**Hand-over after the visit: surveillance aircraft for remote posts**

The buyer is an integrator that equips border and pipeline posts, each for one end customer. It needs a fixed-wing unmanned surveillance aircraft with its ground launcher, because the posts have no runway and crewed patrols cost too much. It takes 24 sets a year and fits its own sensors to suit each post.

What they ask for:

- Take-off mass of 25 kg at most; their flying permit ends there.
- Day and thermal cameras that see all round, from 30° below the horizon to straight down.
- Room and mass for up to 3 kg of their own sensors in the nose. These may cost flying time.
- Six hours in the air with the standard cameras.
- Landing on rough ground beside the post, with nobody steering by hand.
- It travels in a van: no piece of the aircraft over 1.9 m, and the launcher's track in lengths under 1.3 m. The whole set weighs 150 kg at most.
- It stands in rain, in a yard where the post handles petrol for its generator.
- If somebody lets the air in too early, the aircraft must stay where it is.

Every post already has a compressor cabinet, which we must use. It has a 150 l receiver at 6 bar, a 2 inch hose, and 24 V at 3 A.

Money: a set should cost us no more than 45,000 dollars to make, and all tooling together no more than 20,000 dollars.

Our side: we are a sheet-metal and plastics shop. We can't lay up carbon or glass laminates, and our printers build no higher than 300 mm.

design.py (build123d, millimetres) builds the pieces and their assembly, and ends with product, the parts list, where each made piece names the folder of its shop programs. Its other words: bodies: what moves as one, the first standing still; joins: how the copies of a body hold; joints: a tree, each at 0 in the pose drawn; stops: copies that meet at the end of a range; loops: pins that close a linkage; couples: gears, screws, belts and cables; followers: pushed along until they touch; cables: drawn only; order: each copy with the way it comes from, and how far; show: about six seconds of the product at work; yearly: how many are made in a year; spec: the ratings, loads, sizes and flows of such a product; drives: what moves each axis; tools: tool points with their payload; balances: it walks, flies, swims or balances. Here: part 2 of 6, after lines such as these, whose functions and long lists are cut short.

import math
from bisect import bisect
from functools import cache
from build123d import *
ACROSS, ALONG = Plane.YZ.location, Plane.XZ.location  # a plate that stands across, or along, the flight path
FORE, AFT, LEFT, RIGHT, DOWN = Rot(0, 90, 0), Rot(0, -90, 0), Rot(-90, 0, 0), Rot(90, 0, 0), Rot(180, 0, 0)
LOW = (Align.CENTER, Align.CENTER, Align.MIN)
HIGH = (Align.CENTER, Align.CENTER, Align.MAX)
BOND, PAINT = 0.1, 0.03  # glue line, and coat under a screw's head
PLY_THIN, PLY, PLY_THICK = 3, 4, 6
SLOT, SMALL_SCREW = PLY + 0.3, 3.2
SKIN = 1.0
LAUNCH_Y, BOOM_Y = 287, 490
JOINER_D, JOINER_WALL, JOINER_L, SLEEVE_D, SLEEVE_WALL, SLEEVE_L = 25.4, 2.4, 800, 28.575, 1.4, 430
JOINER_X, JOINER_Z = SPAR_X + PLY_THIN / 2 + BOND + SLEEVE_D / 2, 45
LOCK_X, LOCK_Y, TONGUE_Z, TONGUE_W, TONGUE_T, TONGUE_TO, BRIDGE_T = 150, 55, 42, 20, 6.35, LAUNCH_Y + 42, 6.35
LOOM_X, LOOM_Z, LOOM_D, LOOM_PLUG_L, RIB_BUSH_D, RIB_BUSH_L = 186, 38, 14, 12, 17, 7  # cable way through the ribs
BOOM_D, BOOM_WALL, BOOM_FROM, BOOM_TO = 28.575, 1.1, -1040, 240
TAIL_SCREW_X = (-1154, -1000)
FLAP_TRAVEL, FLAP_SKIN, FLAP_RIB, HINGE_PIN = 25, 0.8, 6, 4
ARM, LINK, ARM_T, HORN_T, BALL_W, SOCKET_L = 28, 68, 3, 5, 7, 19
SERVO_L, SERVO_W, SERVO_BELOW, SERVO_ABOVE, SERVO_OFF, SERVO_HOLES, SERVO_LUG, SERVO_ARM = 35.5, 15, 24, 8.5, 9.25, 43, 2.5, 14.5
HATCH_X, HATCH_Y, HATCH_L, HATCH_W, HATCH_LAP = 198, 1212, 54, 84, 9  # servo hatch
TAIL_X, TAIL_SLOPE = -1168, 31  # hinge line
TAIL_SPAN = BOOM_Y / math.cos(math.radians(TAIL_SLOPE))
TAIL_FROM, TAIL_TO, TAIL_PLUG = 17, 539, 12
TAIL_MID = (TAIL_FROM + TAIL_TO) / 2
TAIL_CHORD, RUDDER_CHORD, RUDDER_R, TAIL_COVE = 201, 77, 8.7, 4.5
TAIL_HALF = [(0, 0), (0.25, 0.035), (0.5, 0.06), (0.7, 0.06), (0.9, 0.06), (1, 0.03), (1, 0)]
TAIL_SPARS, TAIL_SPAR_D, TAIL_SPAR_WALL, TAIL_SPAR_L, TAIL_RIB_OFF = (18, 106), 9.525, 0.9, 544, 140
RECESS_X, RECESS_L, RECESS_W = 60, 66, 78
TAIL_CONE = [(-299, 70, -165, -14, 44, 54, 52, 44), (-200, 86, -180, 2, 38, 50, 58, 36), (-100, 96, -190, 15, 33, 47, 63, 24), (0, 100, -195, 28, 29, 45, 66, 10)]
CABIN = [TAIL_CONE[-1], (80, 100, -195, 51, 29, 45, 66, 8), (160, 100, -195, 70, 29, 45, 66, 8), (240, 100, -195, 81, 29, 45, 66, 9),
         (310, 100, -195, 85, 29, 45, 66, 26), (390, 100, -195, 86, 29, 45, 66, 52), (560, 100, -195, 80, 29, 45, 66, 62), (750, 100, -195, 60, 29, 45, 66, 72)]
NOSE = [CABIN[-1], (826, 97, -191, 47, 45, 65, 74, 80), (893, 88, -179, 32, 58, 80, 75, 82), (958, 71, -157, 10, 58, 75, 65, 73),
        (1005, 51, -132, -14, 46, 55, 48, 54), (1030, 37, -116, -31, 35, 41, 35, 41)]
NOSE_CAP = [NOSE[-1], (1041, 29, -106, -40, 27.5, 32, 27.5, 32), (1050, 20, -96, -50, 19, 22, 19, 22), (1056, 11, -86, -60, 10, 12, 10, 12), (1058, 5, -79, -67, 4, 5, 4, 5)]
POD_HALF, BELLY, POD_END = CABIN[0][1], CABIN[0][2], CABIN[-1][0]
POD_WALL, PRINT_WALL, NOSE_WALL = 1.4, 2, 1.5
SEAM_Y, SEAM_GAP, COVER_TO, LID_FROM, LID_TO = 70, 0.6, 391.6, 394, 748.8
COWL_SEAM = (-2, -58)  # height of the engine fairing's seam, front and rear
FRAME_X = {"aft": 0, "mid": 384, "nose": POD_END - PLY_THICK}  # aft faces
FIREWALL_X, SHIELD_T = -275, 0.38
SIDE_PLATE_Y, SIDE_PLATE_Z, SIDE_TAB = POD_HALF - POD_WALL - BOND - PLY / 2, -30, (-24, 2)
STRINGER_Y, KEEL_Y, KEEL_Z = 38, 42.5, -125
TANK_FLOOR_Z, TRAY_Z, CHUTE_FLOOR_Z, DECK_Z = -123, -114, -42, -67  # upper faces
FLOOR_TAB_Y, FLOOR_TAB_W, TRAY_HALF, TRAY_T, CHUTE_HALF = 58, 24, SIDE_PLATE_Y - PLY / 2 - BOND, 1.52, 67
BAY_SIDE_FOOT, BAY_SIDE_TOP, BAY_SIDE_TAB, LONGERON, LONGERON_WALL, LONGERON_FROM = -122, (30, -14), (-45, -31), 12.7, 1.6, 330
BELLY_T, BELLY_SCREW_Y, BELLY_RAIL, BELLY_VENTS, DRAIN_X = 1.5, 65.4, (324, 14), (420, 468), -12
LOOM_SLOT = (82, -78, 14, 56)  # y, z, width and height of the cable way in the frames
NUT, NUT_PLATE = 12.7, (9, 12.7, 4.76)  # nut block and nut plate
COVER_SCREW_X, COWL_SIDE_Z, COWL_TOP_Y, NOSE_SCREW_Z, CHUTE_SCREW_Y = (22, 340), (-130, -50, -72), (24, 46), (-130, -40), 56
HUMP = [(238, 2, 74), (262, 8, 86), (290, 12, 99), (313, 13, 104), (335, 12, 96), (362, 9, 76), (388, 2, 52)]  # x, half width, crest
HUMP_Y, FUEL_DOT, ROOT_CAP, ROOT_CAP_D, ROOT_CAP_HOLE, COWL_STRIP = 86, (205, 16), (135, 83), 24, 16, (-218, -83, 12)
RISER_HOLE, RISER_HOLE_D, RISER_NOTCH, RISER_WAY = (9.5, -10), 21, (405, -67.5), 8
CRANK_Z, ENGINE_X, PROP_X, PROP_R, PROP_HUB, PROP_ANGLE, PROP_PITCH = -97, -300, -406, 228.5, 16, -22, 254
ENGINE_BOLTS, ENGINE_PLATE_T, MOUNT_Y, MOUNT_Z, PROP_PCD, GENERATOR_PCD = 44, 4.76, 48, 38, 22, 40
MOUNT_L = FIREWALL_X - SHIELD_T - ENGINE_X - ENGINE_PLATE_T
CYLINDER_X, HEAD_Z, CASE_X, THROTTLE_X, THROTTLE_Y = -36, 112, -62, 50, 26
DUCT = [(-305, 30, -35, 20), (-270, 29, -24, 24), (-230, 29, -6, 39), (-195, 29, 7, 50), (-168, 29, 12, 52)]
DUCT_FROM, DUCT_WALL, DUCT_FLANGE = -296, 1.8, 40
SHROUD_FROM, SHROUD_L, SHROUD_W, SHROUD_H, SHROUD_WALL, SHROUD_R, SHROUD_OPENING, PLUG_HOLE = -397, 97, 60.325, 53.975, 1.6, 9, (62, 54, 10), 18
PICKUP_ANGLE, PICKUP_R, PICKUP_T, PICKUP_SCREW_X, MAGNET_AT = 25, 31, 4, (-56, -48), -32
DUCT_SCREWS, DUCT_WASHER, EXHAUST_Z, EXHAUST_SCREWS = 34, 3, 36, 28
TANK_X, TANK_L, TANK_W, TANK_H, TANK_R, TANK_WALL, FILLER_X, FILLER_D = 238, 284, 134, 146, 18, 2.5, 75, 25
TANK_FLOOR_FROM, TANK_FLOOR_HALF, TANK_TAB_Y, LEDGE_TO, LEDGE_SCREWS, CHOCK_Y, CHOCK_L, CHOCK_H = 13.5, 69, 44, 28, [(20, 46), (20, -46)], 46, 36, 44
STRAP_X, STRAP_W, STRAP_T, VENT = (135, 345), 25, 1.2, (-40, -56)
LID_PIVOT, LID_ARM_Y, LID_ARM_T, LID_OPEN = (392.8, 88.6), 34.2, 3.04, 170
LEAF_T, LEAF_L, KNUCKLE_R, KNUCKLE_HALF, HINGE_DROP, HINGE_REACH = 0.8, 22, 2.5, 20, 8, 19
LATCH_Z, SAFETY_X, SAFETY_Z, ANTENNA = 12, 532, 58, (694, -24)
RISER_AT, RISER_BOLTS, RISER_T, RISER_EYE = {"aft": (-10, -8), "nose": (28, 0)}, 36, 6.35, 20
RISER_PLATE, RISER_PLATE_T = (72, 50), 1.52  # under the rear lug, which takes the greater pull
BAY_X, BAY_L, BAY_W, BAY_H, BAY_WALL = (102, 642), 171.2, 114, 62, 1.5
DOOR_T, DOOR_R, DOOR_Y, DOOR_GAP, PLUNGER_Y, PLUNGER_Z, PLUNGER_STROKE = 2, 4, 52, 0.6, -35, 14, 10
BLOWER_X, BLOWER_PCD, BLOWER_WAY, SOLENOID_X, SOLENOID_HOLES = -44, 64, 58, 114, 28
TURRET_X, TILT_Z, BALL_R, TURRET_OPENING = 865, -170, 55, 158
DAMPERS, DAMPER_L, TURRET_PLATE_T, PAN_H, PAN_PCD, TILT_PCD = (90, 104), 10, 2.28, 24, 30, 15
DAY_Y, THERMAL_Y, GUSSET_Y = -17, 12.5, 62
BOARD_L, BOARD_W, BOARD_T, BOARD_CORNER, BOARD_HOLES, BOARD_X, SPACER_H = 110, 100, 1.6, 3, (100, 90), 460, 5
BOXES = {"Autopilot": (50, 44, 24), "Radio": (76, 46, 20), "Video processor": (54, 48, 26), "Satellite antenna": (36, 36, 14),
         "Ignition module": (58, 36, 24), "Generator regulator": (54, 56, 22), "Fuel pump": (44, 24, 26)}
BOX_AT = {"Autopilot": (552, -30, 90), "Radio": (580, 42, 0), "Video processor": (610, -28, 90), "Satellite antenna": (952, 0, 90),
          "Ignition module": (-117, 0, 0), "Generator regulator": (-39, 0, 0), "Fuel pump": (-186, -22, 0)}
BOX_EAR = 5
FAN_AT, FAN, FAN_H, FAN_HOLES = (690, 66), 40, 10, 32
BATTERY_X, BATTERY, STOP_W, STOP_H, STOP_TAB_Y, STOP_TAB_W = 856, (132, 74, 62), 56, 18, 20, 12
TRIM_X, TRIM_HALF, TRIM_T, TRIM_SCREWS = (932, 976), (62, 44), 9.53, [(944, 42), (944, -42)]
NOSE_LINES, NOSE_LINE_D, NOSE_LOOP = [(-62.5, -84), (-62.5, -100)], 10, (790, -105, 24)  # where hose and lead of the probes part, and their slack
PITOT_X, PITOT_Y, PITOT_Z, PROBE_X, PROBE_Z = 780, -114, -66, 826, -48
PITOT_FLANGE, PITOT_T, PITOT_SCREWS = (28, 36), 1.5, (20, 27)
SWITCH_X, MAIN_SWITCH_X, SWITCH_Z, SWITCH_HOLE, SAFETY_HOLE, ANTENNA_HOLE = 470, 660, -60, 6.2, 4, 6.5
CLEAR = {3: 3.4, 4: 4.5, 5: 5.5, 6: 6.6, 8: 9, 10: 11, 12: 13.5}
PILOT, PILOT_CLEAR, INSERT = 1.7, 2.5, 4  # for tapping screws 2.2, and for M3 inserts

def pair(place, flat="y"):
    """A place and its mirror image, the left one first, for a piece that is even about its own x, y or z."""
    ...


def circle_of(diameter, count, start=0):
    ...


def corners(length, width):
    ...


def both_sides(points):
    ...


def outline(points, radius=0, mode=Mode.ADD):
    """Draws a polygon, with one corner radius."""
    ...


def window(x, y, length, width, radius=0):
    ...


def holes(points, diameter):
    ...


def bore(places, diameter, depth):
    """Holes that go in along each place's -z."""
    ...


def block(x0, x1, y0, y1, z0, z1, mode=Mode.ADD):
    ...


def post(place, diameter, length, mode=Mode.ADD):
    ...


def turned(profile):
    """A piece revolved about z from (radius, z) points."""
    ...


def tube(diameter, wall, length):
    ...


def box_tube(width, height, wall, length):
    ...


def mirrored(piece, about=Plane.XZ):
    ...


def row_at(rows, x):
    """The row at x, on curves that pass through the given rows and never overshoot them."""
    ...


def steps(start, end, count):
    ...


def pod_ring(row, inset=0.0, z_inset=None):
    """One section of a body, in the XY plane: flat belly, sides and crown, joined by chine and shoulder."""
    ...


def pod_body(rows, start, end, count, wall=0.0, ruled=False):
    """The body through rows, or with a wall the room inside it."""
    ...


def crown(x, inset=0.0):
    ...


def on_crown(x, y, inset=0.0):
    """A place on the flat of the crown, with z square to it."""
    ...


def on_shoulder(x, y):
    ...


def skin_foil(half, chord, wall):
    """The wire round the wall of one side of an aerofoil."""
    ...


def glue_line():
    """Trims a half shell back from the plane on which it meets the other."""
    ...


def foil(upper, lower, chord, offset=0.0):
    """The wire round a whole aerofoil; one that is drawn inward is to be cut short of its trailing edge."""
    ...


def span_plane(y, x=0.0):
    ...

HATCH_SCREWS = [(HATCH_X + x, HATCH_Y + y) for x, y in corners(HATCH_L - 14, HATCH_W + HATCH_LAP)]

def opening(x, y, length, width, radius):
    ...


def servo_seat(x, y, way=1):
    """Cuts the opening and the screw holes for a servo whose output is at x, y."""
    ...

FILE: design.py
@cache
def make_servo():
    with BuildPart() as part:
        with BuildSketch(Plane.XY.offset(-SERVO_BELOW)):
            with Locations((-SERVO_OFF, 0)):
                RectangleRounded(SERVO_L, SERVO_W, 1.5)
        extrude(amount=SERVO_BELOW + SERVO_ABOVE)
        with BuildSketch():
            with Locations((-SERVO_OFF, 0)):
                RectangleRounded(SERVO_HOLES + 7, SERVO_W - 1, 2)
            holes([(-SERVO_OFF + s * SERVO_HOLES / 2, 0) for s in (-1, 1)], 3.2)
        extrude(amount=SERVO_LUG)
        bore([Pos(0, 0, SERVO_ABOVE)], 6.08, 10)
    return part.part


def lever():
    """Draws an arm with an M3 eye, pointing along y."""
    Circle(5)
    outline(both_sides([(3.5, ARM), (5, 0)]))
    with Locations((0, ARM)):
        Circle(3.5)
    holes([(0, ARM)], 3)


@cache
def make_servo_arm():
    with BuildPart() as part:
        with BuildSketch(Plane.XY.offset(SERVO_ARM - ARM_T)):
            lever()
        extrude(amount=ARM_T)
        post(Pos(0, 0, SERVO_ABOVE + 0.1), 9, SERVO_ARM - SERVO_ABOVE - 0.1)
        post(Pos(0, 0, SERVO_ABOVE - 9.9), 6, 10)
    return part.part


@cache
def make_link_ball():
    with BuildPart() as part:
        Sphere(3.4)
        Cylinder(2.4, BALL_W)
        Cylinder(1.55, BALL_W, mode=Mode.SUBTRACT)
    return part.part


@cache
def make_link_socket():
    with BuildPart() as part:
        Cylinder(4.7, 4)
        post(Pos(4, 0, 0) * FORE, 5.4, SOCKET_L - 4)
        Sphere(3.45, mode=Mode.SUBTRACT)
        bore([Pos(SOCKET_L, 0, 0) * FORE], 3, 12)
    return part.part


# ================================================================ tail
TAIL = Pos(TAIL_X, -BOOM_Y, 0) * Rot(TAIL_SLOPE, 0, 0)  # right panel: y from boom to apex, z outward
TAIL_LINK = TAIL * Pos(0, TAIL_MID + ARM_T / 2, 0)
TAIL_RIB_Y = [TAIL_MID + ARM_T / 2 - SERVO_ARM - PLY / 2, TAIL_MID - TAIL_RIB_OFF, TAIL_MID + TAIL_RIB_OFF]
TAIL_SPAR_FROM = TAIL_MID - TAIL_SPAR_L / 2
RECESS = (RECESS_X, 0, RECESS_L, RECESS_W, 4)
ARM_SLOT = (LINK, 0, 28, 8, 3.5)
TAIL_SKID = Pos(TAIL_SCREW_X[0] - TAIL_X, -BOOM_D / 2, 0) * RIGHT  # the rear screw's head keeps the root off the ground; the front one pins the boom to it


def tail_foil(offset):
    return Face(Pos(-RUDDER_CHORD, 0) * foil(TAIL_HALF, TAIL_HALF, TAIL_CHORD, offset))


def tail_skin(cut):
    half = (TAIL_TO - TAIL_FROM) / 2 - 0.3
    with BuildPart() as part:
        extrude(Face(span_plane(0, -RUDDER_CHORD) * skin_foil(TAIL_HALF, TAIL_CHORD, SKIN)), amount=half, both=True)
        glue_line()
        split(bisect_by=Plane.YZ.offset(TAIL_COVE))
        with BuildSketch():
            opening(*cut)
        extrude(amount=20, mode=Mode.SUBTRACT)
    return part.part


@cache
def make_tail_outer_skin():
    return tail_skin(RECESS)


@cache
def make_tail_inner_skin():
    return tail_skin(ARM_SLOT)


@cache
def make_tail_rib():
    with BuildPart() as part:
        with BuildSketch():
            add(tail_foil(-BOND))
            window(RUDDER_R + 2 - 100, 0, 200, 40)
            holes([(x, 0) for x in TAIL_SPARS], TAIL_SPAR_D + 2 * BOND)
            servo_seat(LINK, 0)
        extrude(amount=PLY / 2, both=True)
    return part.part


@cache
def make_tail_spar():
    return tube(TAIL_SPAR_D, TAIL_SPAR_WALL, TAIL_SPAR_L)


def tail_stub(start, end, way):
    """A length of the tail's section, with a plug for the skins at its end."""
    with BuildPart() as part:
        with BuildSketch(span_plane(start)):
            add(tail_foil(SKIN))
        extrude(amount=start - end)
        with BuildSketch(span_plane(end)):
            add(tail_foil(-1.5 * BOND))
            window(RUDDER_R + 2 - 100, 0, 200, 40)
        extrude(amount=-way * TAIL_PLUG)
    return part.part


@cache
def make_tail_root():
    nose, plug, r = BOOM_FROM - TAIL_X, BOOM_D - 2 * BOOM_WALL - 0.3, BOOM_D / 2
    with BuildPart() as part:
        add(tail_stub(0, TAIL_FROM, 1))
        add(FORE * turned([(0, -80), (3, -80), (r - 3, -50), (r, -15), (r, nose), (plug / 2, nose), (plug / 2, nose + 49), (plug / 2 - 1, nose + 50), (0, nose + 50)]))
        bore([Pos(nose + 50, 0, 0) * FORE], 21, nose + 22)
        with BuildSketch(span_plane(0)):
            opening(RECESS_X + 2, 0, 66, 15, 6)
        extrude(amount=-TAIL_FROM - TAIL_PLUG, mode=Mode.SUBTRACT)
        bore([Pos(x, TAIL_FROM + TAIL_PLUG, 0) * LEFT for x in TAIL_SPARS], TAIL_SPAR_D + 0.25, TAIL_FROM + TAIL_PLUG - TAIL_SPAR_FROM + 1)
        bore([Pos(0, TAIL_FROM, 0) * LEFT], HINGE_PIN + 0.2, 10.5)
        bore([TAIL_SKID], PILOT, 8)
        bore([Rot(s * (90 - TAIL_SLOPE), 0, 0) * Pos(TAIL_SCREW_X[1] - TAIL_X, -r, 0) * RIGHT for s in (-1, 1)], PILOT, 6)
    return part.part


@cache
def make_tail_apex():
    with BuildPart() as half:
        add(tail_stub(TAIL_SPAN + 12, TAIL_TO, -1))
        with BuildSketch(span_plane(TAIL_TO - TAIL_PLUG)):
            opening(RECESS_X + 2, 0, 72, 17, 7)
        extrude(amount=-80, mode=Mode.SUBTRACT)
        bore([Pos(x, TAIL_TO - TAIL_PLUG, 0) * RIGHT for x in TAIL_SPARS], TAIL_SPAR_D + 0.25, TAIL_SPAR_FROM + TAIL_SPAR_L - TAIL_TO + TAIL_PLUG + 1)
        bore([Pos(0, TAIL_TO, 0) * RIGHT], HINGE_PIN + 0.2, 10.5)
    with BuildPart() as part:
        add(Rot(TAIL_SLOPE, 0, 0) * Pos(0, -TAIL_SPAN, 0) * half.part)
        split(bisect_by=Plane.XZ)
        mirror(about=Plane.XZ)
    return part.part


# ================================================================ pod: skins
POD_IN = POD_WALL + BOND
# Openings of a pod side: x, z, length, height, corner radius
SIDE_OPENINGS = [(JOINER_X, JOINER_Z, 27, 27, 13.5), (LOCK_X, TONGUE_Z, TONGUE_W + 5, TONGUE_T + 2, 2), (LOOM_X, LOOM_Z, LOOM_D, LOOM_D, LOOM_D / 2)]
COVER_SCREWS_AT = [on_crown(x, s * (STRINGER_Y - PLY / 2 - NUT / 2), POD_WALL) for x in COVER_SCREW_X for s in (1, -1)]
COVER_HOLES = [*((at * Pos(0, 0, POD_WALL), CLEAR[3]) for at in COVER_SCREWS_AT), *((Pos(LOCK_X, s * LOCK_Y, crown(LOCK_X)), 12) for s in (1, -1)), (on_crown(*FUEL_DOT), 10)]
COVER_NOTCH, ROOT_CAP_AT = (on_crown(*RISER_HOLE) * Pos(0, 0, 1), RISER_HOLE_D, 12), on_shoulder(*ROOT_CAP)
ANTENNA_AT, NOTCH_AT, NOTCH_DEPTH = on_crown(*ANTENNA), Pos(*RISER_NOTCH, crown(RISER_NOTCH[0])), 20
SAFETY_AT = Pos(SAFETY_X, -POD_HALF, SAFETY_Z) * RIGHT
SWITCHES = [Pos(x, POD_HALF, SWITCH_Z) * LEFT for x in (SWITCH_X, MAIN_SWITCH_X)]


@cache
def cabin(wall=0.0):
    past = 25 if wall else 0
    return pod_body(CABIN, -past, POD_END + past, 32 if wall else 30, wall)


@cache
def cabin_skin():
    return cabin() - cabin(POD_WALL)


@cache
def pod_side():
    with BuildPart() as part:
        add(cabin_skin())
        block(0.2, POD_END - 0.2, SEAM_Y, 200, -300, 200, Mode.INTERSECT)
        with BuildSketch(Plane.XZ):
            for size in SIDE_OPENINGS:
                opening(*size)
        extrude(amount=-200, mode=Mode.SUBTRACT)
        bore([ROOT_CAP_AT * Pos(0, 0, 1)], ROOT_CAP_HOLE, 5)
    return part.part


@cache
def make_left_pod_side():
    with BuildPart() as part:
        add(pod_side())
        bore(SWITCHES, SWITCH_HOLE, 5)
    return part.part


@cache
def make_right_pod_side():
    with BuildPart() as part:
        add(pod_side().mirror(Plane.XZ))
        bore([SAFETY_AT], SAFETY_HOLE, 28)
    return part.part


@cache
def make_root_cap():
    """Closes the hole through which one sees that the wing's tongue is home; drawn at its free size."""
    r = ROOT_CAP_HOLE / 2
    return turned([(0, -3.5), (r - 0.6, -3.5), (r + 0.2, -2.5), (r + 0.2, 0), (ROOT_CAP_D / 2, 0), (ROOT_CAP_D / 2 - 1, 1), (0, 1)])


@cache
def make_centre_cover():
    with BuildPart() as part:
        add(cabin_skin())
        block(0.4, COVER_TO, SEAM_GAP - SEAM_Y, SEAM_Y - SEAM_GAP, 0, 200, Mode.INTERSECT)
        for at, diameter in COVER_HOLES:
            bore([at * Pos(0, 0, 4)], diameter, 16)
        bore(COVER_NOTCH[:1], *COVER_NOTCH[1:])
    return part.part


@cache
def make_parachute_hatch():
    with BuildPart() as part:
        add(cabin_skin())
        block(LID_FROM, LID_TO, SEAM_GAP - SEAM_Y, SEAM_Y - SEAM_GAP, 0, 200, Mode.INTERSECT)
        bore([ANTENNA_AT * Pos(0, 0, 2)], ANTENNA_HOLE, 6)
        bore([NOTCH_AT], RISER_WAY, NOTCH_DEPTH)
    return part.part


BELLY_SCREW_X = (FRAME_X["aft"] + PLY_THICK + NUT / 2, FRAME_X["mid"] + PLY_THICK + NUT / 2, FRAME_X["nose"] - NUT / 2)
BELLY_NUTS = [Pos(x, s * BELLY_SCREW_Y, BELLY + BELLY_T) * DOWN for x in BELLY_SCREW_X for s in (1, -1)]
BELLY_RAIL_X = (201, 567)


@cache
def make_belly_panel():
    """Screwed on: it comes off with both airbag bays and their solenoids, and lets the tank out. Its slots let in the avionics' air"""
    with BuildPart() as part:
        with BuildSketch():
            outline([(0.2, BOND - SEAM_Y), (POD_END - 0.2, BOND - SEAM_Y), (POD_END - 0.2, SEAM_Y - BOND), (0.2, SEAM_Y - BOND)])
            for x in BAY_X:
                window(x, 0, BAY_L, 2 * (DOOR_Y + DOOR_R + DOOR_GAP))
            for x in steps(*BELLY_VENTS, 4):
                window(x, 0, 5, 80, 2)
            holes([tuple(at.position)[:2] for at in BELLY_NUTS], CLEAR[3])
        extrude(amount=BELLY_T / 2, both=True)
    return part.part


@cache
def make_belly_rail():
    """Keeps the belly's edge straight between its screws"""
    length, height = BELLY_RAIL
    with BuildPart() as part:
        with BuildSketch():
            outline(both_sides([(length / 2, 0), (length / 2, 5), (length / 2 - 40, height)]))
        extrude(amount=PLY / 2, both=True)
    return part.part


@cache
def make_left_root_fairing():
    rings = []
    for x in steps(HUMP[0][0], HUMP[-1][0], 10):
        _, half, crest = row_at(HUMP, x)
        rings.append(Plane.YZ.offset(x) * Pos(HUMP_Y, 0) * pod_ring((x, half, 25, crest, 0.5 * half, 2, 0.9 * half, 1.6 * half)))
    with BuildPart() as part:
        add(Solid.make_loft(rings))
        add(Pos(0, BOND, BOND) * cabin(), mode=Mode.SUBTRACT)
    return part.part


@cache
def make_right_root_fairing():
    return mirrored(make_left_root_fairing())


def nut_place(rows, x, z, side):
    """The outer face of a nut block behind the flat side of a printed fairing."""
    half = min(row_at(rows, x + s * NUT / 2)[1] for s in (-1, 1))
    return Pos(x, side * round(half - 4.5), z) * (LEFT if side > 0 else RIGHT)


FIREWALL_NUT_X = FIREWALL_X + PLY_THICK + NUT / 2
COWL_SIDE_NUTS = [nut_place(TAIL_CONE, x, z, s) for x, z in zip((-NUT / 2, -NUT / 2, FIREWALL_NUT_X), COWL_SIDE_Z) for s in (1, -1)]
COWL_TOP_NUTS = [Pos(x, s * y, z) for x, y, z in zip((-NUT / 2, FIREWALL_NUT_X), COWL_TOP_Y, (22, -20)) for s in (1, -1)]
NOSE_NUTS = [nut_place(NOSE, POD_END + NUT / 2, z, s) for z in NOSE_SCREW_Z for s in (1, -1)]
CHUTE_NUTS = [Pos(x, s * CHUTE_SCREW_Y, CHUTE_FLOOR_Z - PLY_THIN) for x in (FRAME_X["mid"] + PLY_THICK + NUT / 2, FRAME_X["nose"] - NUT / 2) for s in (1, -1)]
PAD_T = 3  # of a fairing's screw pad
COWL_HALF = [row_at(TAIL_CONE, COWL_STRIP[0] + u)[1] for u in (-0.5, 0.5)]
COWL_STRIPS = pair(Pos(COWL_STRIP[0], COWL_HALF[0], COWL_STRIP[1]) * Rot(0, 0, math.degrees(math.atan(COWL_HALF[1] - COWL_HALF[0]))) * LEFT * Rot(0, 0, COWL_STRIP[2]) * Pos(0, 0, -4))
STRIP_SCREWS = [at * Pos(x - HATCH_X, 0) for at in COWL_STRIPS for x, _ in HATCH_SCREWS[::2]]  # a strip stiffens each side beside the engine


def screw_pads(body, nuts, hole=CLEAR[3]):
    """Pads that fill the room between a fairing and its nut blocks, with sunk seats for the screws."""
    for at in nuts:
        add(at * Solid.make_cylinder(5.5, 20) & body)
    bore([at * Pos(0, 0, PAD_T) for at in nuts], hole, PAD_T)
    bore([at * Pos(0, 0, PAD_T + 20) for at in nuts], hole + 3.2, 20)


@cache
def tail_cone():
    return pod_body(TAIL_CONE, TAIL_CONE[0][0], -0.3, 6)


def cowl(keep, nuts):
    start, body = TAIL_CONE[0][0], tail_cone()
    slope = math.degrees(math.atan((COWL_SEAM[1] - COWL_SEAM[0]) / start))
    with BuildPart() as part:
        add(body)
        add(pod_body(TAIL_CONE, start - 2, 2, 6, PRINT_WALL), mode=Mode.SUBTRACT)
        screw_pads(body, nuts)
        split(bisect_by=Plane(Pos(0, 0, COWL_SEAM[0] + (0.2 if keep == Keep.TOP else -0.2)) * Rot(0, -slope, 0)), keep=keep)
    return part.part


@cache
def make_lower_engine_fairing():
    with BuildPart() as part:
        add(cowl(Keep.BOTTOM, COWL_SIDE_NUTS))
        screw_pads(tail_cone(), STRIP_SCREWS, PILOT_CLEAR)
        bore([Pos(*VENT, BELLY + 10), Pos(DRAIN_X, 0, BELLY + 10)], 5, 12)
    return part.part


@cache
def make_upper_engine_fairing():
    with BuildPart() as part:
        add(cowl(Keep.TOP, COWL_TOP_NUTS))
        with BuildSketch():
            opening(-300, 0, 230, 66, 20)
        extrude(amount=60, both=True, mode=Mode.SUBTRACT)
    return part.part


PITOT_AT = Pos(PITOT_X, -POD_HALF - 0.5, PITOT_Z) * RIGHT
PROBE_AT = Pos(PROBE_X, 2.5 - POD_HALF, PROBE_Z) * RIGHT
PROBE_PAD = 7
NOSE_RIM = (2.8, 14)  # wall and width of the band that stiffens the open end
NOSE_AT = Pos(POD_END, 0, 0) * FORE  # the nose is drawn standing on its rim


@cache
def make_nose_fairing():
    start, end = POD_END + 0.3, NOSE[-1][0]
    body = pod_body(NOSE, start, end, 10)
    with BuildPart() as part:
        add(body)
        add(pod_body(NOSE, start + NOSE_RIM[1], end + 1, 10, NOSE_WALL), mode=Mode.SUBTRACT)
        add(pod_body(NOSE, start - 2, start + NOSE_RIM[1] + 2, 2, NOSE_RIM[0]), mode=Mode.SUBTRACT)
        screw_pads(body, NOSE_NUTS)
        post(PROBE_AT * Pos(0, 0, -PROBE_PAD), 14, PROBE_PAD)
        with BuildSketch(PITOT_AT):
            RectangleRounded(*PITOT_FLANGE, 4)
        extrude(amount=-PROBE_PAD)
        bore([PITOT_AT, PROBE_AT], 6.4, PROBE_PAD)
        bore([PITOT_AT * Pos(x, y) for x, y in corners(*PITOT_SCREWS)], PILOT, PROBE_PAD)
        bore([Pos(TURRET_X, 0, DECK_Z - 20)], TURRET_OPENING, 150)
        with Locations((TURRET_X, 0, DECK_Z - 80)):
            Cone(TURRET_OPENING / 2 + 16, TURRET_OPENING / 2 - 0.5, 55, align=HIGH, mode=Mode.SUBTRACT)
        block(POD_END, TURRET_X, -BALL_R - 9, BALL_R + 9, BELLY - 1, TILT_Z, Mode.SUBTRACT)  # the nose slides off past the turret, to the battery
    with BuildPart() as upright:
        add(NOSE_AT.inverse() * part.part)
    return upright.part


@cache
def make_nose_cap():
    """The nose is longer than the printer is high: its tip is bonded on"""
    start, end = NOSE_CAP[0][0], NOSE_CAP[-1][0]
    with BuildPart() as part:
        add(Solid.make_loft([Plane.YZ.offset(row[0]) * pod_ring(row) for row in NOSE_CAP]))
        add(Solid.make_loft([Plane.YZ.offset(x) * pod_ring(NOSE_CAP[0], inset) for x, inset in ((start - 0.5, 3), (end - 5, 31))], ruled=True), mode=Mode.SUBTRACT)
    return part.part


@cache
def make_nut_block():
    with BuildPart() as part:
        Box(NUT, NUT, NUT / 2, align=HIGH)
        bore([Pos()], 3, NUT / 2)
    return part.part


@cache
def make_nut_plate():
    """Bonded behind the plywood, so that a servo, board or box is changed from one side."""
    (length, width, thickness), edge = NUT_PLATE, (SERVO_HOLES - SERVO_L) / 2 - 0.2
    with BuildPart() as part:
        block(-edge, length - edge, -width / 2, width / 2, -thickness, 0)
        bore([Pos()], 3, thickness)
    return part.part


# ================================================================ pod: frames and floors, sealed against fuel and rain with two-part varnish
def frame_outline(rows, x, thickness, wall=POD_IN):
    """Draws the room inside the pod over a frame's thickness."""
    a, b = row_at(rows, x), row_at(rows, x + thickness)
    add(Face(pod_ring(min((a, b), key=lambda row: row[3] - row[2]), wall)))


def floor_slots(z, thickness, y=FLOOR_TAB_Y):
    for s in (-1, 1):
        window(s * y, z - thickness / 2, FLOOR_TAB_W + 2 * BOND, thickness + 0.3)


def side_notches(tab):
    for s in (-1, 1):
        window(s * (SIDE_PLATE_Y + 2), sum(tab) / 2, PLY + 4 + 2 * BOND, tab[1] - tab[0] + 2 * BOND)


BAY_SIDE_X = (FRAME_X["mid"] + PLY_THICK, FRAME_X["nose"])
LONGERON_SLOPE = (BAY_SIDE_TOP[1] - BAY_SIDE_TOP[0]) / (BAY_SIDE_X[1] - BAY_SIDE_X[0])
LONGERON_Y, LONGERON_L = TRAY_HALF - LONGERON / 2, 422


def longeron_z(x):
    return BAY_SIDE_TOP[0] - LONGERON / 2 + (x - BAY_SIDE_X[0]) * LONGERON_SLOPE


def bay_seats(frame):
    """Cuts the seats of tray, bay sides and longerons."""
    floor_slots(TRAY_Z - TRAY_T + PLY, PLY)  # the tray lies on the floor of slots as wide as the laser needs
    side_notches(BAY_SIDE_TAB)
    for s in (-1, 1):
        window(s * LONGERON_Y, longeron_z(FRAME_X[frame] + PLY_THICK / 2), LONGERON + 2 * BOND, LONGERON + 1.1)


def loom_slots():
    y, z, width, height = LOOM_SLOT
    for s in (-1, 1):
        window(s * y, z, width, height, 5)


def riser_holes(frame):
    """The slot gives the riser's loop a straight pull."""
    y, z = RISER_AT[frame]
    holes([(y + s * RISER_BOLTS / 2, z) for s in (-1, 1)], CLEAR[5])
    window(y, z + RISER_EYE + 8, 14, 28, 3)


KEEL_TAB = (-96, 34)  # height of its middle, and length


@cache
def make_aft_frame():
    """Parts the tank's bay from the engine's; only leads and hoses pass it."""
    with BuildPart() as part:
        with BuildSketch():
            frame_outline(CABIN, FRAME_X["aft"], PLY_THICK)
            floor_slots(TANK_FLOOR_Z + PLY_THICK, PLY_THICK)
            side_notches(SIDE_TAB)
            loom_slots()
            riser_holes("aft")
            for s in (-1, 1):
                window(s * KEEL_Y, KEEL_TAB[0], SLOT, KEEL_TAB[1] + 2 * BOND)
        extrude(amount=PLY_THICK / 2, both=True)
    return part.part


@cache
def make_mid_frame():
    with BuildPart() as part:
        with BuildSketch():
            frame_outline(CABIN, FRAME_X["mid"], PLY_THICK, POD_IN + BOND)
            window(0, 80, 2 * STRINGER_Y - PLY + 1, 100, 3)
            window(0, -162, 130, 36, 14)
            window(0, -82, 110, 44, 14)
            floor_slots(TANK_FLOOR_Z, PLY_THICK, TANK_TAB_Y)
            bay_seats("mid")
            side_notches(SIDE_TAB)
            loom_slots()
        extrude(amount=PLY_THICK / 2, both=True)
    return part.part


DECK_TAB_Y, GUSSET_TAB = 30, (-38, 20)


@cache
def make_nose_frame():
    with BuildPart() as part:
        with BuildSketch():
            frame_outline(CABIN, FRAME_X["nose"], PLY_THICK, POD_IN + 0.1)
            window(0, -158, 130, 44, 14)
            window(0, -93, 100, 22, 10)
            window(0, -34, 84, 40, 12)
            bay_seats("nose")
            holes(NOSE_LINES, NOSE_LINE_D + BOND)
            loom_slots()
            riser_holes("nose")
            servo_seat(-LID_ARM_Y, LATCH_Z, -1)
            holes([(-LID_ARM_Y, LATCH_Z + ARM)], 8)
            for s in (-1, 1):
                window(s * DECK_TAB_Y, DECK_Z - PLY / 2, FLOOR_TAB_W + 2 * BOND, SLOT)
                window(s * GUSSET_Y, GUSSET_TAB[0], SLOT, GUSSET_TAB[1] + 2 * BOND)
        extrude(amount=PLY_THICK / 2, both=True)
    return part.part

MOUNTS = [(y, CRANK_Z + z) for y, z in corners(2 * MOUNT_Y, 2 * MOUNT_Z)]


def firewall_outline():
    frame_outline(TAIL_CONE, FIREWALL_X, PLY_THICK, PRINT_WALL + 1)
    window(0, CRANK_Z + 8, 70, 64, 8)
    window(0, 0, 68, 64, 8)
    holes(MOUNTS, CLEAR[5])


@cache
def make_firewall():
    with BuildPart() as part:
        with BuildSketch():
            firewall_outline()
            for s in (-1, 1):
                window(s * KEEL_Y, KEEL_TAB[0], SLOT, KEEL_TAB[1] + 2 * BOND)
        extrude(amount=PLY_THICK / 2, both=True)
    return part.part


@cache
def make_heat_shield():
    with BuildPart() as part:
        with BuildSketch():
            firewall_outline()
        extrude(amount=SHIELD_T / 2, both=True)
    return part.part


@cache
def make_keel():
    aft, (z, tab) = FIREWALL_X + PLY_THICK, KEEL_TAB
    throttle = ENGINE_X + THROTTLE_X
    with BuildPart() as part:
        with BuildSketch():
            outline([(aft, KEEL_Z), (0, KEEL_Z), (0, -14), (aft + 60, -44), (aft, -68)])
            for x in (aft - PLY_THICK / 2 + BOND, PLY_THICK / 2 - BOND):
                with Locations((x, z)):
                    Rectangle(PLY_THICK, tab)
            servo_seat(throttle + LINK, CRANK_Z)
            holes([(throttle + x, CRANK_Z + ARM) for x in (0, LINK)], 9)
            window(-80, -72, 100, 44, 16)
        extrude(amount=PLY / 2, both=True)
    return part.part


def box_screws(name):
    x, y, turn = BOX_AT[name]
    reach = BOXES[name][0] / 2 + BOX_EAR
    return [(x, y + s * reach) if turn else (x + s * reach, y) for s in (-1, 1)]


@cache
def make_engine_floor():
    aft, half = FIREWALL_X + PLY_THICK, KEEL_Y - PLY / 2 - BOND
    with BuildPart() as part:
        with BuildSketch():
            outline([(aft, -half), (0, -half), (0, half), (aft, half)])
            for name in ("Ignition module", "Generator regulator", "Fuel pump"):
                holes(box_screws(name), SMALL_SCREW)
            holes([(x, s * 32) for x in (aft + 12, -80) for s in (-1, 1)], 8)  # drains
        extrude(amount=PLY / 2, both=True)
    return part.part


def tabs(x, y=FLOOR_TAB_Y):
    """Draws two tabs that reach from x to either side, through a frame."""
    with Locations((x, y), (x, -y)):
        Rectangle(2 * (PLY_THICK - BOND), FLOOR_TAB_W)


CHOCK_X = TANK_X - TANK_L / 2 - 2 * BOND
CHOCK_TAB = (CHOCK_X - CHOCK_L / 2, CHOCK_L - 12)  # middle and length


@cache
def make_tank_floor():
    """Carries the strapped tank. It hooks into the mid frame and is screwed up to the ledge, so that both drop out through the belly."""
    half, narrow = TANK_FLOOR_HALF, BELLY_SCREW_Y - NUT / 2 - 3
    with BuildPart() as part:
        with BuildSketch():
            outline([(x, y) for y, x in both_sides([(narrow, TANK_FLOOR_FROM), (narrow, LEDGE_TO), (half, LEDGE_TO + 10), (half, FRAME_X["mid"])])])
            tabs(FRAME_X["mid"], TANK_TAB_Y)
            window(BAY_X[0] + BLOWER_X, 0, BLOWER_WAY, BLOWER_WAY, 4)
            holes(LEDGE_SCREWS, CLEAR[3])
            for s in (-1, 1):
                window(CHOCK_TAB[0], s * CHOCK_Y, CHOCK_TAB[1] + 2 * BOND, PLY_THICK + 0.3)
                for x in STRAP_X:
                    window(x, s * (TANK_W / 2 + 5), STRAP_W + 2, 10.4)
        extrude(amount=PLY_THICK / 2, both=True)
    return part.part


@cache
def make_floor_ledge():
    with BuildPart() as part:
        with BuildSketch():
            with Locations(((PLY_THICK + LEDGE_TO) / 2, 0)):
                Rectangle(LEDGE_TO - PLY_THICK, 2 * FLOOR_TAB_Y + FLOOR_TAB_W + 8)
            tabs(PLY_THICK)
            holes(LEDGE_SCREWS, SMALL_SCREW)
        extrude(amount=PLY_THICK / 2, both=True)
    return part.part


@cache
def make_tank_chock():
    with BuildPart() as part:
        with BuildSketch():
            outline([(CHOCK_X - CHOCK_L, 0), (CHOCK_X, 0), (CHOCK_X, CHOCK_H), (CHOCK_X - 10, CHOCK_H), (CHOCK_X - CHOCK_L, 8)])
            with Locations((CHOCK_TAB[0], 0)):
                Rectangle(CHOCK_TAB[1], 2 * (PLY_THICK - BOND))
        extrude(amount=PLY_THICK / 2, both=True)
    return part.part


BOARD_SCREWS = [(BOARD_X + x, y) for x, y in corners(*BOARD_HOLES)]
FAN_SCREWS = [Pos(*FAN_AT) * Rot(0, 0, turn) * Pos(FAN_HOLES / math.sqrt(2), 0) for turn in (45, 225)]


@cache
def make_avionics_tray():
    """Closes the bay's sides to a channel, and spreads the 30 W of the boxes on it. Air comes up under the board, and the fan sends it out past the turret."""
    aft, fore = BAY_SIDE_X
    with BuildPart() as part:
        with BuildSketch():
            outline([(aft, -TRAY_HALF), (fore, -TRAY_HALF), (fore, TRAY_HALF), (aft, TRAY_HALF)])
            for x in BAY_SIDE_X:
                tabs(x)
            holes([(BAY_X[1] - BLOWER_X, 0)], BLOWER_WAY)
            holes([FAN_AT], FAN - 2)
            window(BOARD_X, 0, 76, 130, 14)
            holes([*BOARD_SCREWS, *(tuple(at.position)[:2] for at in FAN_SCREWS)], SMALL_SCREW)
            for name in ("Autopilot", "Radio", "Video processor"):
                holes(box_screws(name), SMALL_SCREW)
        extrude(amount=TRAY_T / 2, both=True)
    return part.part


@cache
def make_bay_side():
    """Takes the shear of the front riser's pull, under the open hatch."""
    (aft, fore), (low, high) = BAY_SIDE_X, BAY_SIDE_TAB
    with BuildPart() as part:
        with BuildSketch():
            outline([(aft, BAY_SIDE_FOOT), (fore, BAY_SIDE_FOOT), (fore, BAY_SIDE_TOP[1]), (aft, BAY_SIDE_TOP[0])])
            with Locations(((aft + fore) / 2, (low + high) / 2)):
                Rectangle(fore - aft + 2 * (PLY_THICK - 0.3), high - low)
            holes([(x, SWITCH_Z) for x in steps(SWITCH_X, MAIN_SWITCH_X, 2)], 44)
        extrude(amount=PLY / 2, both=True)
    return part.part


@cache
def make_longeron():
    """Takes the compression along the hatch's edge, and leads it past the mid frame into the side plate."""
    return box_tube(LONGERON, LONGERON, LONGERON_WALL, LONGERON_L)


@cache
def make_parachute_floor():
    aft, fore = FRAME_X["mid"] + PLY_THICK + 0.5, FRAME_X["nose"] - 0.5
    with BuildPart() as part:
        with BuildSketch():
            outline([(aft, -CHUTE_HALF), (fore, -CHUTE_HALF), (fore, CHUTE_HALF), (aft, CHUTE_HALF)], 3)
            holes([tuple(at.position)[:2] for at in CHUTE_NUTS], CLEAR[3])
            holes([(fore - 22, 0)], 22)
        extrude(amount=PLY_THIN / 2, both=True)
    return part.part


BRIDGE_Z = TONGUE_Z + (TONGUE_T + BRIDGE_T) / 2


def bridge_slot(tongue):
    window(LOCK_X, BRIDGE_Z, TONGUE_W + 2 * BOND, BRIDGE_T + 2 * BOND)
    if tongue:
        window(LOCK_X, TONGUE_Z + 1, TONGUE_W + 2 * BOND, TONGUE_T + 2.4)


def under_curve(height, aft, fore, foot):
    """Draws the face between a curve and the points of its foot, given from fore to aft."""
    top = [(x, height(x)) for x in steps(aft, fore, 24)]
    rim = [top[-1], *foot, top[0]]
    face = Face(Wire([Edge.make_spline([Vector(p) for p in top]), *(Edge.make_line(a, b) for a, b in zip(rim, rim[1:]))]))
    add(face)


@cache
def make_side_plate():
    aft, fore = PLY_THICK, FRAME_X["mid"]
    with BuildPart() as part:
        with BuildSketch():
            under_curve(lambda x: crown(x) - row_at(CABIN, x)[7] - 0.5, aft, fore, [(fore, SIDE_PLATE_Z), (aft, SIDE_PLATE_Z)])
            with Locations(((aft + fore) / 2, sum(SIDE_TAB) / 2)):
                Rectangle(fore - aft + 2 * (PLY_THICK - 0.3), SIDE_TAB[1] - SIDE_TAB[0])
            holes([(JOINER_X, JOINER_Z)], SLEEVE_D + 2 * BOND)
            holes([(LOOM_X, LOOM_Z)], LOOM_D)
            bridge_slot(True)
            for x in (125, 310):
                window(x, 0, 90, 30, 14)
        extrude(amount=PLY / 2, both=True)
    return part.part


@cache
def make_stringer():
    aft, fore, foot = PLY_THICK, FRAME_X["mid"], TANK_FLOOR_Z + TANK_H + 4
    with BuildPart() as part:
        with BuildSketch():
            under_curve(lambda x: crown(x, POD_WALL + 0.6), aft, fore, [(fore, foot), (95, foot), (70, 4), (aft, 4)])
            holes([(JOINER_X, JOINER_Z)], SLEEVE_D + 2 * BOND)
            holes([(LOOM_X + 8, LOOM_Z + 10)], LOOM_D)
            bridge_slot(False)
            window(305, 48, 50, 24, 10)
        extrude(amount=PLY / 2, both=True)
    return part.part


@cache
def make_lock_bridge():
    with BuildPart() as part:
        with BuildSketch():
            RectangleRounded(TONGUE_W, 2 * SIDE_PLATE_Y + PLY - 0.4, 1.5)
            holes([(0, s * LOCK_Y) for s in (-1, 1)], CLEAR[5])
        extrude(amount=BRIDGE_T / 2, both=True)
    return part.part


@cache
def make_riser_lug():
    with BuildPart() as part:
        with BuildSketch():
            outline(both_sides([(RISER_BOLTS / 2 + 8, -8), (RISER_BOLTS / 2 + 8, 8), (12, RISER_EYE + 12)]), 5)
            holes([(s * RISER_BOLTS / 2, 0) for s in (-1, 1)], 5)
            holes([(0, RISER_EYE)], 12)
        extrude(amount=RISER_T / 2, both=True)
    return part.part


@cache
def make_riser_plate():
    """Takes the pressure of the rear lug's screws, and hands the pull to the plywood through its glue."""
    with BuildPart() as part:
        with BuildSketch():
            with Locations((0, 10 - RISER_PLATE[1] / 2)):
                RectangleRounded(*RISER_PLATE, 5)
            holes([(s * RISER_BOLTS / 2, 0) for s in (-1, 1)], CLEAR[5])
        extrude(amount=RISER_PLATE_T / 2, both=True)
    return part.part


DAMPERS_AT = [(TURRET_X + x, y) for x, y in corners(*DAMPERS)]
STOP_X = [BATTERY_X + s * (BATTERY[0] / 2 + 2 * BOND + PLY_THICK / 2) for s in (-1, 1)]


@cache
def make_nose_deck():
    with BuildPart() as part:
        with BuildSketch():
            outline([(x, y) for y, x in both_sides([(GUSSET_Y + 4, POD_END), (GUSSET_Y + 4, 930), (36, 978)])])
            with Locations(*((POD_END - PLY_THICK / 2 + BOND, s * DECK_TAB_Y) for s in (-1, 1))):
                Rectangle(PLY_THICK, FLOOR_TAB_W)
            holes(DAMPERS_AT, CLEAR[3])
            holes(box_screws("Satellite antenna"), SMALL_SCREW)
            holes([(POD_END + 20, 0)], 22)
            holes(TRIM_SCREWS, CLEAR[5])
            for s in (-1, 1):
                window(BATTERY_X, s * (BATTERY[1] + STRAP_T) / 2, STRAP_W + 2, 3)
                for x in STOP_X:
                    window(x, s * STOP_TAB_Y, PLY_THICK + 0.3, STOP_TAB_W + 2 * BOND)
        extrude(amount=PLY / 2, both=True)
    return part.part


@cache
def make_battery_stop():
    """One at each end: 95 N at launch, 175 N when the parachute opens."""
    with BuildPart() as part:
        with BuildSketch():
            outline(both_sides([(STOP_W / 2, 0), (STOP_W / 2, STOP_H - 5), (STOP_W / 2 - 5, STOP_H)]))
            with Locations((STOP_TAB_Y, 0), (-STOP_TAB_Y, 0)):
                Rectangle(STOP_TAB_W, 2 * (PLY - BOND))
        extrude(amount=PLY_THICK / 2, both=True)
    return part.part


@cache
def make_trim_weight():
    with BuildPart() as part:
        with BuildSketch():
            outline([(x, y) for y, x in both_sides(list(zip(TRIM_HALF, TRIM_X)))], 5)
            holes(TRIM_SCREWS, CLEAR[5])
            for x, y in box_screws("Satellite antenna"):  # room for the nut plates
                window(x, y, 16, 14, 3)
        extrude(amount=TRIM_T)
    return part.part


@cache
def make_deck_gusset():
    z, tab = GUSSET_TAB
    with BuildPart() as part:
        with BuildSketch():
            outline([(POD_END, DECK_Z), (925, DECK_Z), (925, DECK_Z + 8), (POD_END, -6)])
            with Locations((POD_END - PLY_THICK / 2 + BOND, z)):
                Rectangle(PLY_THICK, tab)
            holes([(POD_END + 38, DECK_Z + 24)], 24)
        extrude(amount=PLY / 2, both=True)
    return part.part


# ================================================================ engine
ENGINE = Pos(ENGINE_X, 0, CRANK_Z)
THROTTLE_LINK = ENGINE * Pos(THROTTLE_X, THROTTLE_Y, 0) * DOWN
SHAFT = Pos(PROP_X, 0, CRANK_Z) * Rot(PROP_ANGLE, 0, 0) * AFT  # the propeller's seat, z aft
NOSE_X, ROTOR_T, WASHER_T, STATOR_L = PROP_X - ENGINE_X + 13, 3, 4, 24
ENGINE_HOLES = [Pos(0, y, z) * FORE for y, z in corners(ENGINE_BOLTS, ENGINE_BOLTS)]
STATOR_HOLES = [Pos(CASE_X, 0, 0) * Rot(PROP_ANGLE, 0, 0) * AFT * Pos(x, y) for x, y in circle_of(GENERATOR_PCD, 3)]
HEAD_HOLES = [Pos(CYLINDER_X + s * DUCT_SCREWS / 2, 0, HEAD_Z) for s in (-1, 1)]
EXHAUST_HOLES = [Pos(CYLINDER_X + s * EXHAUST_SCREWS / 2, 27, EXHAUST_Z) * LEFT for s in (-1, 1)]
PICKUP = Rot(PICKUP_ANGLE, 0, 0) * RIGHT * Pos(0, 0, PICKUP_R)  # on the crankcase, z outward
PICKUP_HOLES, MAGNET = [PICKUP * Pos(x, 0) for x in PICKUP_SCREW_X], Pos(28, 0, MAGNET_AT) * FORE
PROP_HOLES, PROP_BOLT, WASHER_BORE = circle_of(PROP_PCD, 4, 45), 4.3, 8


@cache
def make_engine():
    with BuildPart() as part:
        with BuildSketch(Plane.YZ):
            RectangleRounded(ENGINE_BOLTS + 14, ENGINE_BOLTS + 14, 7)
        extrude(amount=-14)
        post(AFT, 54, -CASE_X)
        post(AFT, 29.9, -NOSE_X)
        post(Pos(CYLINDER_X, 0, 0), 42, HEAD_Z)
        for z in range(54, HEAD_Z - 8, 6):  # cooling fins
            with BuildSketch(Plane.XY.offset(z)):
                with Locations((CYLINDER_X, 0)):
                    RectangleRounded(58, 50, 10)
            extrude(amount=2)
        post(Pos(CYLINDER_X, 0, HEAD_Z), 15, 14)  # plug cap
        block(CYLINDER_X - 19, CYLINDER_X + 19, 0, 27, EXHAUST_Z - 10, EXHAUST_Z + 10)
        post(FORE, 24, THROTTLE_X)  # intake, carburettor and filter
        block(THROTTLE_X - 13, THROTTLE_X + 13, -17, THROTTLE_Y - 5, -15, 15)
        post(Pos(THROTTLE_X + 13, -3, 0) * FORE, 34, 12)
        with Locations(PICKUP * Pos(sum(PICKUP_SCREW_X) / 2, 0)):
            Box(16, 10, 10, align=HIGH)
        bore(PICKUP_HOLES, 3, 8)
        bore([Pos(NOSE_X, 0, 0) * AFT], 15.06, 60)
        bore([Pos(THROTTLE_X, THROTTLE_Y - 5, 0) * LEFT], 5.06, 30)
        bore(ENGINE_HOLES, 5, 12)
        bore(STATOR_HOLES, 3, 8)
        bore([*HEAD_HOLES, *EXHAUST_HOLES], 4, 9)
    return part.part


@cache
def make_crankshaft():
    with BuildPart() as part:
        add(turned([(0, -72.9), (7.5, -72.9), (7.5, -12.9), (14.8, -12.9), (14.8, -ROTOR_T), (5, -ROTOR_T), (5, 15), (0, 15)]))
        bore([Pos(x, y, -ROTOR_T) for x, y in PROP_HOLES], 4, 9.9)
    return part.part


@cache
def make_throttle_lever():
    with BuildPart() as part:
        with BuildSketch(Plane.XY.offset(-ARM_T)):
            lever()
        extrude(amount=ARM_T)
        post(Pos(), 9, 0.1)
        post(Pos(0, 0, -ARM_T), 9, ARM_T + 4.9)
        post(Pos(0, 0, 4.9), 5, 30)
    return part.part


@cache
def make_silencer():
    with BuildPart() as part:
        with BuildSketch(Plane.YZ.offset(-96)):
            with Locations((0, -55)):
                SlotOverall(76, 42)
        can = extrude(amount=78)
        fillet(can.edges().filter_by(lambda e: e.bounding_box().size.X < 1), 7)
        block(CYLINDER_X - 19, CYLINDER_X + 19, 27, 31, EXHAUST_Z - 10, EXHAUST_Z + 10)
        with BuildLine(Plane.YZ.offset(CYLINDER_X)) as header:
            FilletPolyline((30, EXHAUST_Z), (46, EXHAUST_Z), (46, -28), (24, -52), radius=13)
        with BuildSketch(Plane(header.line @ 0, z_dir=header.line % 0)):
            Circle(9.5)
        sweep(path=header.line)
        post(Pos(-76, -12, -70) * DOWN, 14, 20)  # outlet
        bore([at * Pos(0, 0, 4) for at in EXHAUST_HOLES], CLEAR[4], 4)
    return part.part


@cache
def make_generator_stator():
    with BuildPart() as part:
        with BuildSketch():
            Circle(25.5)
            Circle(15, mode=Mode.SUBTRACT)
            holes(circle_of(GENERATOR_PCD, 3), CLEAR[3])
        extrude(amount=STATOR_L)
    return part.part


@cache
def make_generator_rotor():
    with BuildPart() as part:
        add(turned([(5.05, -ROTOR_T), (26.2, -ROTOR_T), (26.2, -38), (30, -38), (30, -2), (28, 0), (5.05, 0)]))
        bore([Pos(x, y, 0) for x, y in PROP_HOLES], PROP_BOLT, ROTOR_T)
        bore([Pos(x, y, 0) for x, y in circle_of(GENERATOR_PCD, 3)], 7, ROTOR_T)
        post(MAGNET, 4.1, 3, Mode.SUBTRACT)
    return part.part


@cache
def make_crank_pickup():
    """Sees the rotor's magnet pass at 1 mm, once a turn, and times the spark."""
    with BuildPart() as part:
        block(PROP_X - ENGINE_X - MAGNET_AT - 6, PICKUP_SCREW_X[1] + 4, -5, 5, 0, PICKUP_T)
        bore([Pos(x, 0, PICKUP_T) for x in PICKUP_SCREW_X], CLEAR[3], PICKUP_T)
    return part.part


@cache
def make_propeller():
    """A pusher: the round edges lead, and lie forward of the sharp ones."""
    blade = [(17, 24, 0.5), (40, 30, 0.3), (80, 38, 0.16), (130, 38, 0.12), (180, 30, 0.1), (215, 19, 0.1), (PROP_R, 9, 0.12)]  # radius, chord, thickness
    rings = []
    for radius, chord, thick in blade:
        twist = min(math.degrees(math.atan(PROP_PITCH / (2 * math.pi * radius))), radius * 0.55)
        half = [(a, h * thick / 0.12) for a, h in TAIL_HALF]
        rings.append(span_plane(radius) * Pos(0, PROP_HUB / 2) * Rot(0, 0, twist + 180) * Pos(-0.55 * chord, 0) * foil(half, half, chord, 0.3))
    with BuildPart() as part:
        Cylinder(21, PROP_HUB, align=LOW)
        with PolarLocations(0, 2):
            add(Solid.make_loft(rings))
        bore([Pos(0, 0, PROP_HUB)], 10.06, PROP_HUB)
        bore([Pos(x, y, PROP_HUB) for x, y in PROP_HOLES], PROP_BOLT, PROP_HUB)
    return part.part


@cache
def make_propeller_washer():
    with BuildPart() as part:
        add(turned([(WASHER_BORE / 2, 0), (18, 0), (18, WASHER_T - 1), (17, WASHER_T), (WASHER_BORE / 2, WASHER_T)]))
        bore([Pos(x, y, WASHER_T) for x, y in PROP_HOLES], PROP_BOLT, WASHER_T)
    return part.part


@cache
def make_engine_plate():
    with BuildPart() as part:
        with BuildSketch():
            RectangleRounded(2 * MOUNT_Y + 18, 2 * MOUNT_Z + 18, 9)
            for s in (-1, 1):
                window(0, s * (MOUNT_Z + 14), 2 * MOUNT_Y - 26, 40, 12)
            holes(corners(2 * MOUNT_Y, 2 * MOUNT_Z), CLEAR[5])
            holes(corners(ENGINE_BOLTS, ENGINE_BOLTS), CLEAR[5])
            window(0, 30, 26, 86, 12)
        extrude(amount=ENGINE_PLATE_T / 2, both=True)
    return part.part


def bobbin(diameter, length, size):
    """A rubber mount with a thread in each end."""
    with BuildPart() as part:
        add(turned([(0, 0), (diameter / 2, 0), (diameter / 2, 2), (0.42 * diameter, length / 2), (diameter / 2, length - 2), (diameter / 2, length), (0, length)]))
        bore([Pos(0, 0, length), DOWN], size, 0.45 * length)
    return part.part


@cache
def make_engine_mount():
    return bobbin(16, MOUNT_L, 5)


SHROUD_AT = Pos(SHROUD_FROM, 0, CRANK_Z + HEAD_Z + DUCT_WASHER + SHROUD_WALL - SHROUD_H / 2) * ACROSS
SHROUD_MIDDLE, SHROUD_CUT = ENGINE_X + CYLINDER_X - SHROUD_FROM, 6


@cache
def make_cylinder_shroud():
    """The hot end of the air way is metal, and all that the cylinder head carries."""
    top = Pos(0, SHROUD_H / 2, SHROUD_MIDDLE) * LEFT
    with BuildPart() as part:
        with BuildSketch():
            RectangleRounded(SHROUD_W, SHROUD_H, SHROUD_R)
            window(0, 0, SHROUD_W - 2 * SHROUD_WALL, SHROUD_H - 2 * SHROUD_WALL, SHROUD_R - SHROUD_WALL)
        extrude(amount=SHROUD_L)
        with BuildSketch(top * Pos(0, 0, -SHROUD_H) * Rot(0, 0, 90)):
            RectangleRounded(*SHROUD_OPENING)
        extrude(amount=SHROUD_CUT, mode=Mode.SUBTRACT)
        bore([top], PLUG_HOLE, SHROUD_WALL)
        bore([top * Pos(0, s * DUCT_SCREWS / 2) for s in (-1, 1)], CLEAR[4], SHROUD_WALL)
    return part.part


@cache
def make_cooling_duct():
    """The cold end: its flange is bonded over the fairing's slot, and it stops 4 short of the shaking shroud."""
    def body(wall, past):
        rings = []
        for x in steps(DUCT_FROM - past, DUCT[-1][0] + past, 8):
            _, half, low, high = row_at(DUCT, x)
            top = SHROUD_R + 15 * (x - DUCT[0][0]) / (DUCT[-1][0] - DUCT[0][0])
            rings.append(Plane.YZ.offset(x) * pod_ring((x, half, low, high, 6, 6, top, top), wall, wall * 1.1))
        return Solid.make_loft(rings)

    with BuildPart() as part:
        add(Pos(0, 0, BOND + DUCT_WALL) * tail_cone())
        block(DUCT_FROM + 4, DUCT[-1][0] - 8, -DUCT_FLANGE, DUCT_FLANGE, -60, 60, Mode.INTERSECT)
        add(Pos(0, 0, BOND) * tail_cone(), mode=Mode.SUBTRACT)
        add(body(0, 0))
        add(body(DUCT_WALL, 1), mode=Mode.SUBTRACT)
    return part.part


# ================================================================ fuel system
def tank_body(inset):
    with BuildPart() as part:
        Box(TANK_L - 2 * inset, TANK_W - 2 * inset, TANK_H - 2 * inset)
        fillet(part.edges(), TANK_R - inset)
    return part.part


@cache
def make_fuel_tank():
    with BuildPart() as part:
        add(tank_body(0))
        add(tank_body(TANK_WALL), mode=Mode.SUBTRACT)
        bore([Pos(FILLER_X, 0, TANK_H / 2)], FILLER_D, 5)
    return part.part


NIPPLES_AT = circle_of(16, 3)  # vent, fill and feed


@cache
def make_tank_stopper():
    """Drawn at its free size: the tank's wall squeezes it."""
    with BuildPart() as part:
        add(turned([(0, -14), (FILLER_D / 2 - 1, -14), (FILLER_D / 2 + 1.5, -9), (FILLER_D / 2 + 1.5, 0), (17, 0), (17, 5), (0, 5)]))
        for x, y in NIPPLES_AT:
            post(Pos(x, y, 5), 4, 10)
        bore([Pos(x, y, 15) for x, y in NIPPLES_AT], 3, 29)
    return part.part


@cache
def make_fuel_dot():
    return turned([(0, -14), (2, -14), (2, -8), (4.95, -8), (4.95, 0.15), (7, 0.15), (6.5, 2), (0, 2)])


def strap(width, height, radius, floor):
    """Lies round something of that width and height and under the floor that carries it."""
    with BuildPart() as part:
        with BuildSketch():
            for grow, mode in ((STRAP_T, Mode.ADD), (0.02, Mode.SUBTRACT)):
                face = Face(Wire.make_polygon(both_sides([(width / 2 + grow, -floor - grow), (width / 2 + grow, height + grow)])))
                add(face.fillet_2d(radius + grow, face.vertices().group_by(Axis.Y)[-1]), mode=mode)
        extrude(amount=STRAP_W / 2, both=True)
    return part.part


@cache
def make_tank_strap():
    return strap(TANK_W, TANK_H, TANK_R, PLY_THICK)


# ================================================================ parachute and airbags
LATCH = Pos(FRAME_X["nose"], -LID_ARM_Y, LATCH_Z) * Plane(origin=(0, 0, 0), x_dir=(0, -1, 0), z_dir=(-1, 0, 0)).location
TOE_X, TOE_Z = FRAME_X["nose"] - SERVO_ARM - 0.8, LATCH_Z + ARM - 1.7
PACK_X, PACK, PILOT_CHUTE = 560, (280, 130, 78), (620, 4)


@cache
def make_hatch_arm():
    """Stiffens the hatch, with a toe for the latch at the front."""
    aft, heel = LID_FROM + 2, TOE_X - 9
    under = lambda x: crown(x, POD_WALL + 0.15)
    with BuildPart() as part:
        with BuildSketch():
            under_curve(under, aft, heel, [(heel, TOE_Z), (TOE_X, TOE_Z), (TOE_X, TOE_Z - 8), (heel - 10, TOE_Z - 8), (heel - 18, under(heel) - 10),
                                           (SAFETY_X + 30, under(SAFETY_X) - 14), (SAFETY_X + 6, SAFETY_Z - 6), (SAFETY_X - 6, SAFETY_Z - 6),
                                           (SAFETY_X - 30, under(SAFETY_X) - 13), (aft, under(aft) - 8)])
            holes([(SAFETY_X, SAFETY_Z)], 3.3)
        extrude(amount=LID_ARM_T / 2, both=True)
    return part.part


LID_HINGE = Pos(LID_PIVOT[0], 0, LID_PIVOT[1])
HINGE_SCREWS = [Pos(-HINGE_REACH, s * (STRINGER_Y - PLY / 2 - NUT / 2), -HINGE_DROP) for s in (1, -1)]


def hinge_leaf(way, half, depth, reach, knuckles):
    """A leaf that goes down through the seam and turns fore or aft under the skin."""
    near, far = way * 0.2, way * (0.2 + LEAF_T)
    block(near, far, -half, half, -depth, -KNUCKLE_R - 0.1)
    block(near, way * reach, -half, half, -depth - LEAF_T, -depth)
    for start, end in knuckles:
        post(Pos(0, start, 0) * LEFT, 2 * KNUCKLE_R, end - start)
        block(near, far, start, end, -depth, -1.5)


@cache
def make_hatch_hinge():
    """The hatch folds right back over the centre cover, out of the way of pilot chute and risers."""
    half = STRINGER_Y - PLY / 2 - 1
    with BuildPart() as part:
        hinge_leaf(-1, half, HINGE_DROP, HINGE_REACH + NUT / 2, [(-half, -KNUCKLE_HALF - 0.1), (KNUCKLE_HALF + 0.1, half)])
        post(Pos(0, -half, 0) * LEFT, 2, 2 * half)
        bore(HINGE_SCREWS, CLEAR[3], LEAF_T)
    return part.part


@cache
def make_hatch_leaf():
    with BuildPart() as part:
        hinge_leaf(1, LID_ARM_Y - LID_ARM_T / 2 - BOND, round(LID_PIVOT[1] - crown(LID_PIVOT[0] + LEAF_L, POD_IN), 1), LEAF_L, [(-KNUCKLE_HALF, KNUCKLE_HALF)])
        bore([Pos(0, KNUCKLE_HALF, 0) * LEFT], 2.06, 2 * KNUCKLE_HALF)
    return part.part


def pack(length, width, height, radius):
    with BuildPart() as part:
        Box(length, width, height, align=LOW)
        fillet(part.edges(), radius)
    return part.part


@cache
def make_parachute():
    """The spring of its pilot chute bears on the hatch and throws it open."""
    (x, y), across = PILOT_CHUTE, 44
    with BuildPart() as part:
        add(pack(*PACK, 16))
        post(Pos(x - PACK_X, y, 0), across, crown(x + across / 2, POD_WALL + 0.05) - CHUTE_FLOOR_Z)
    return part.part
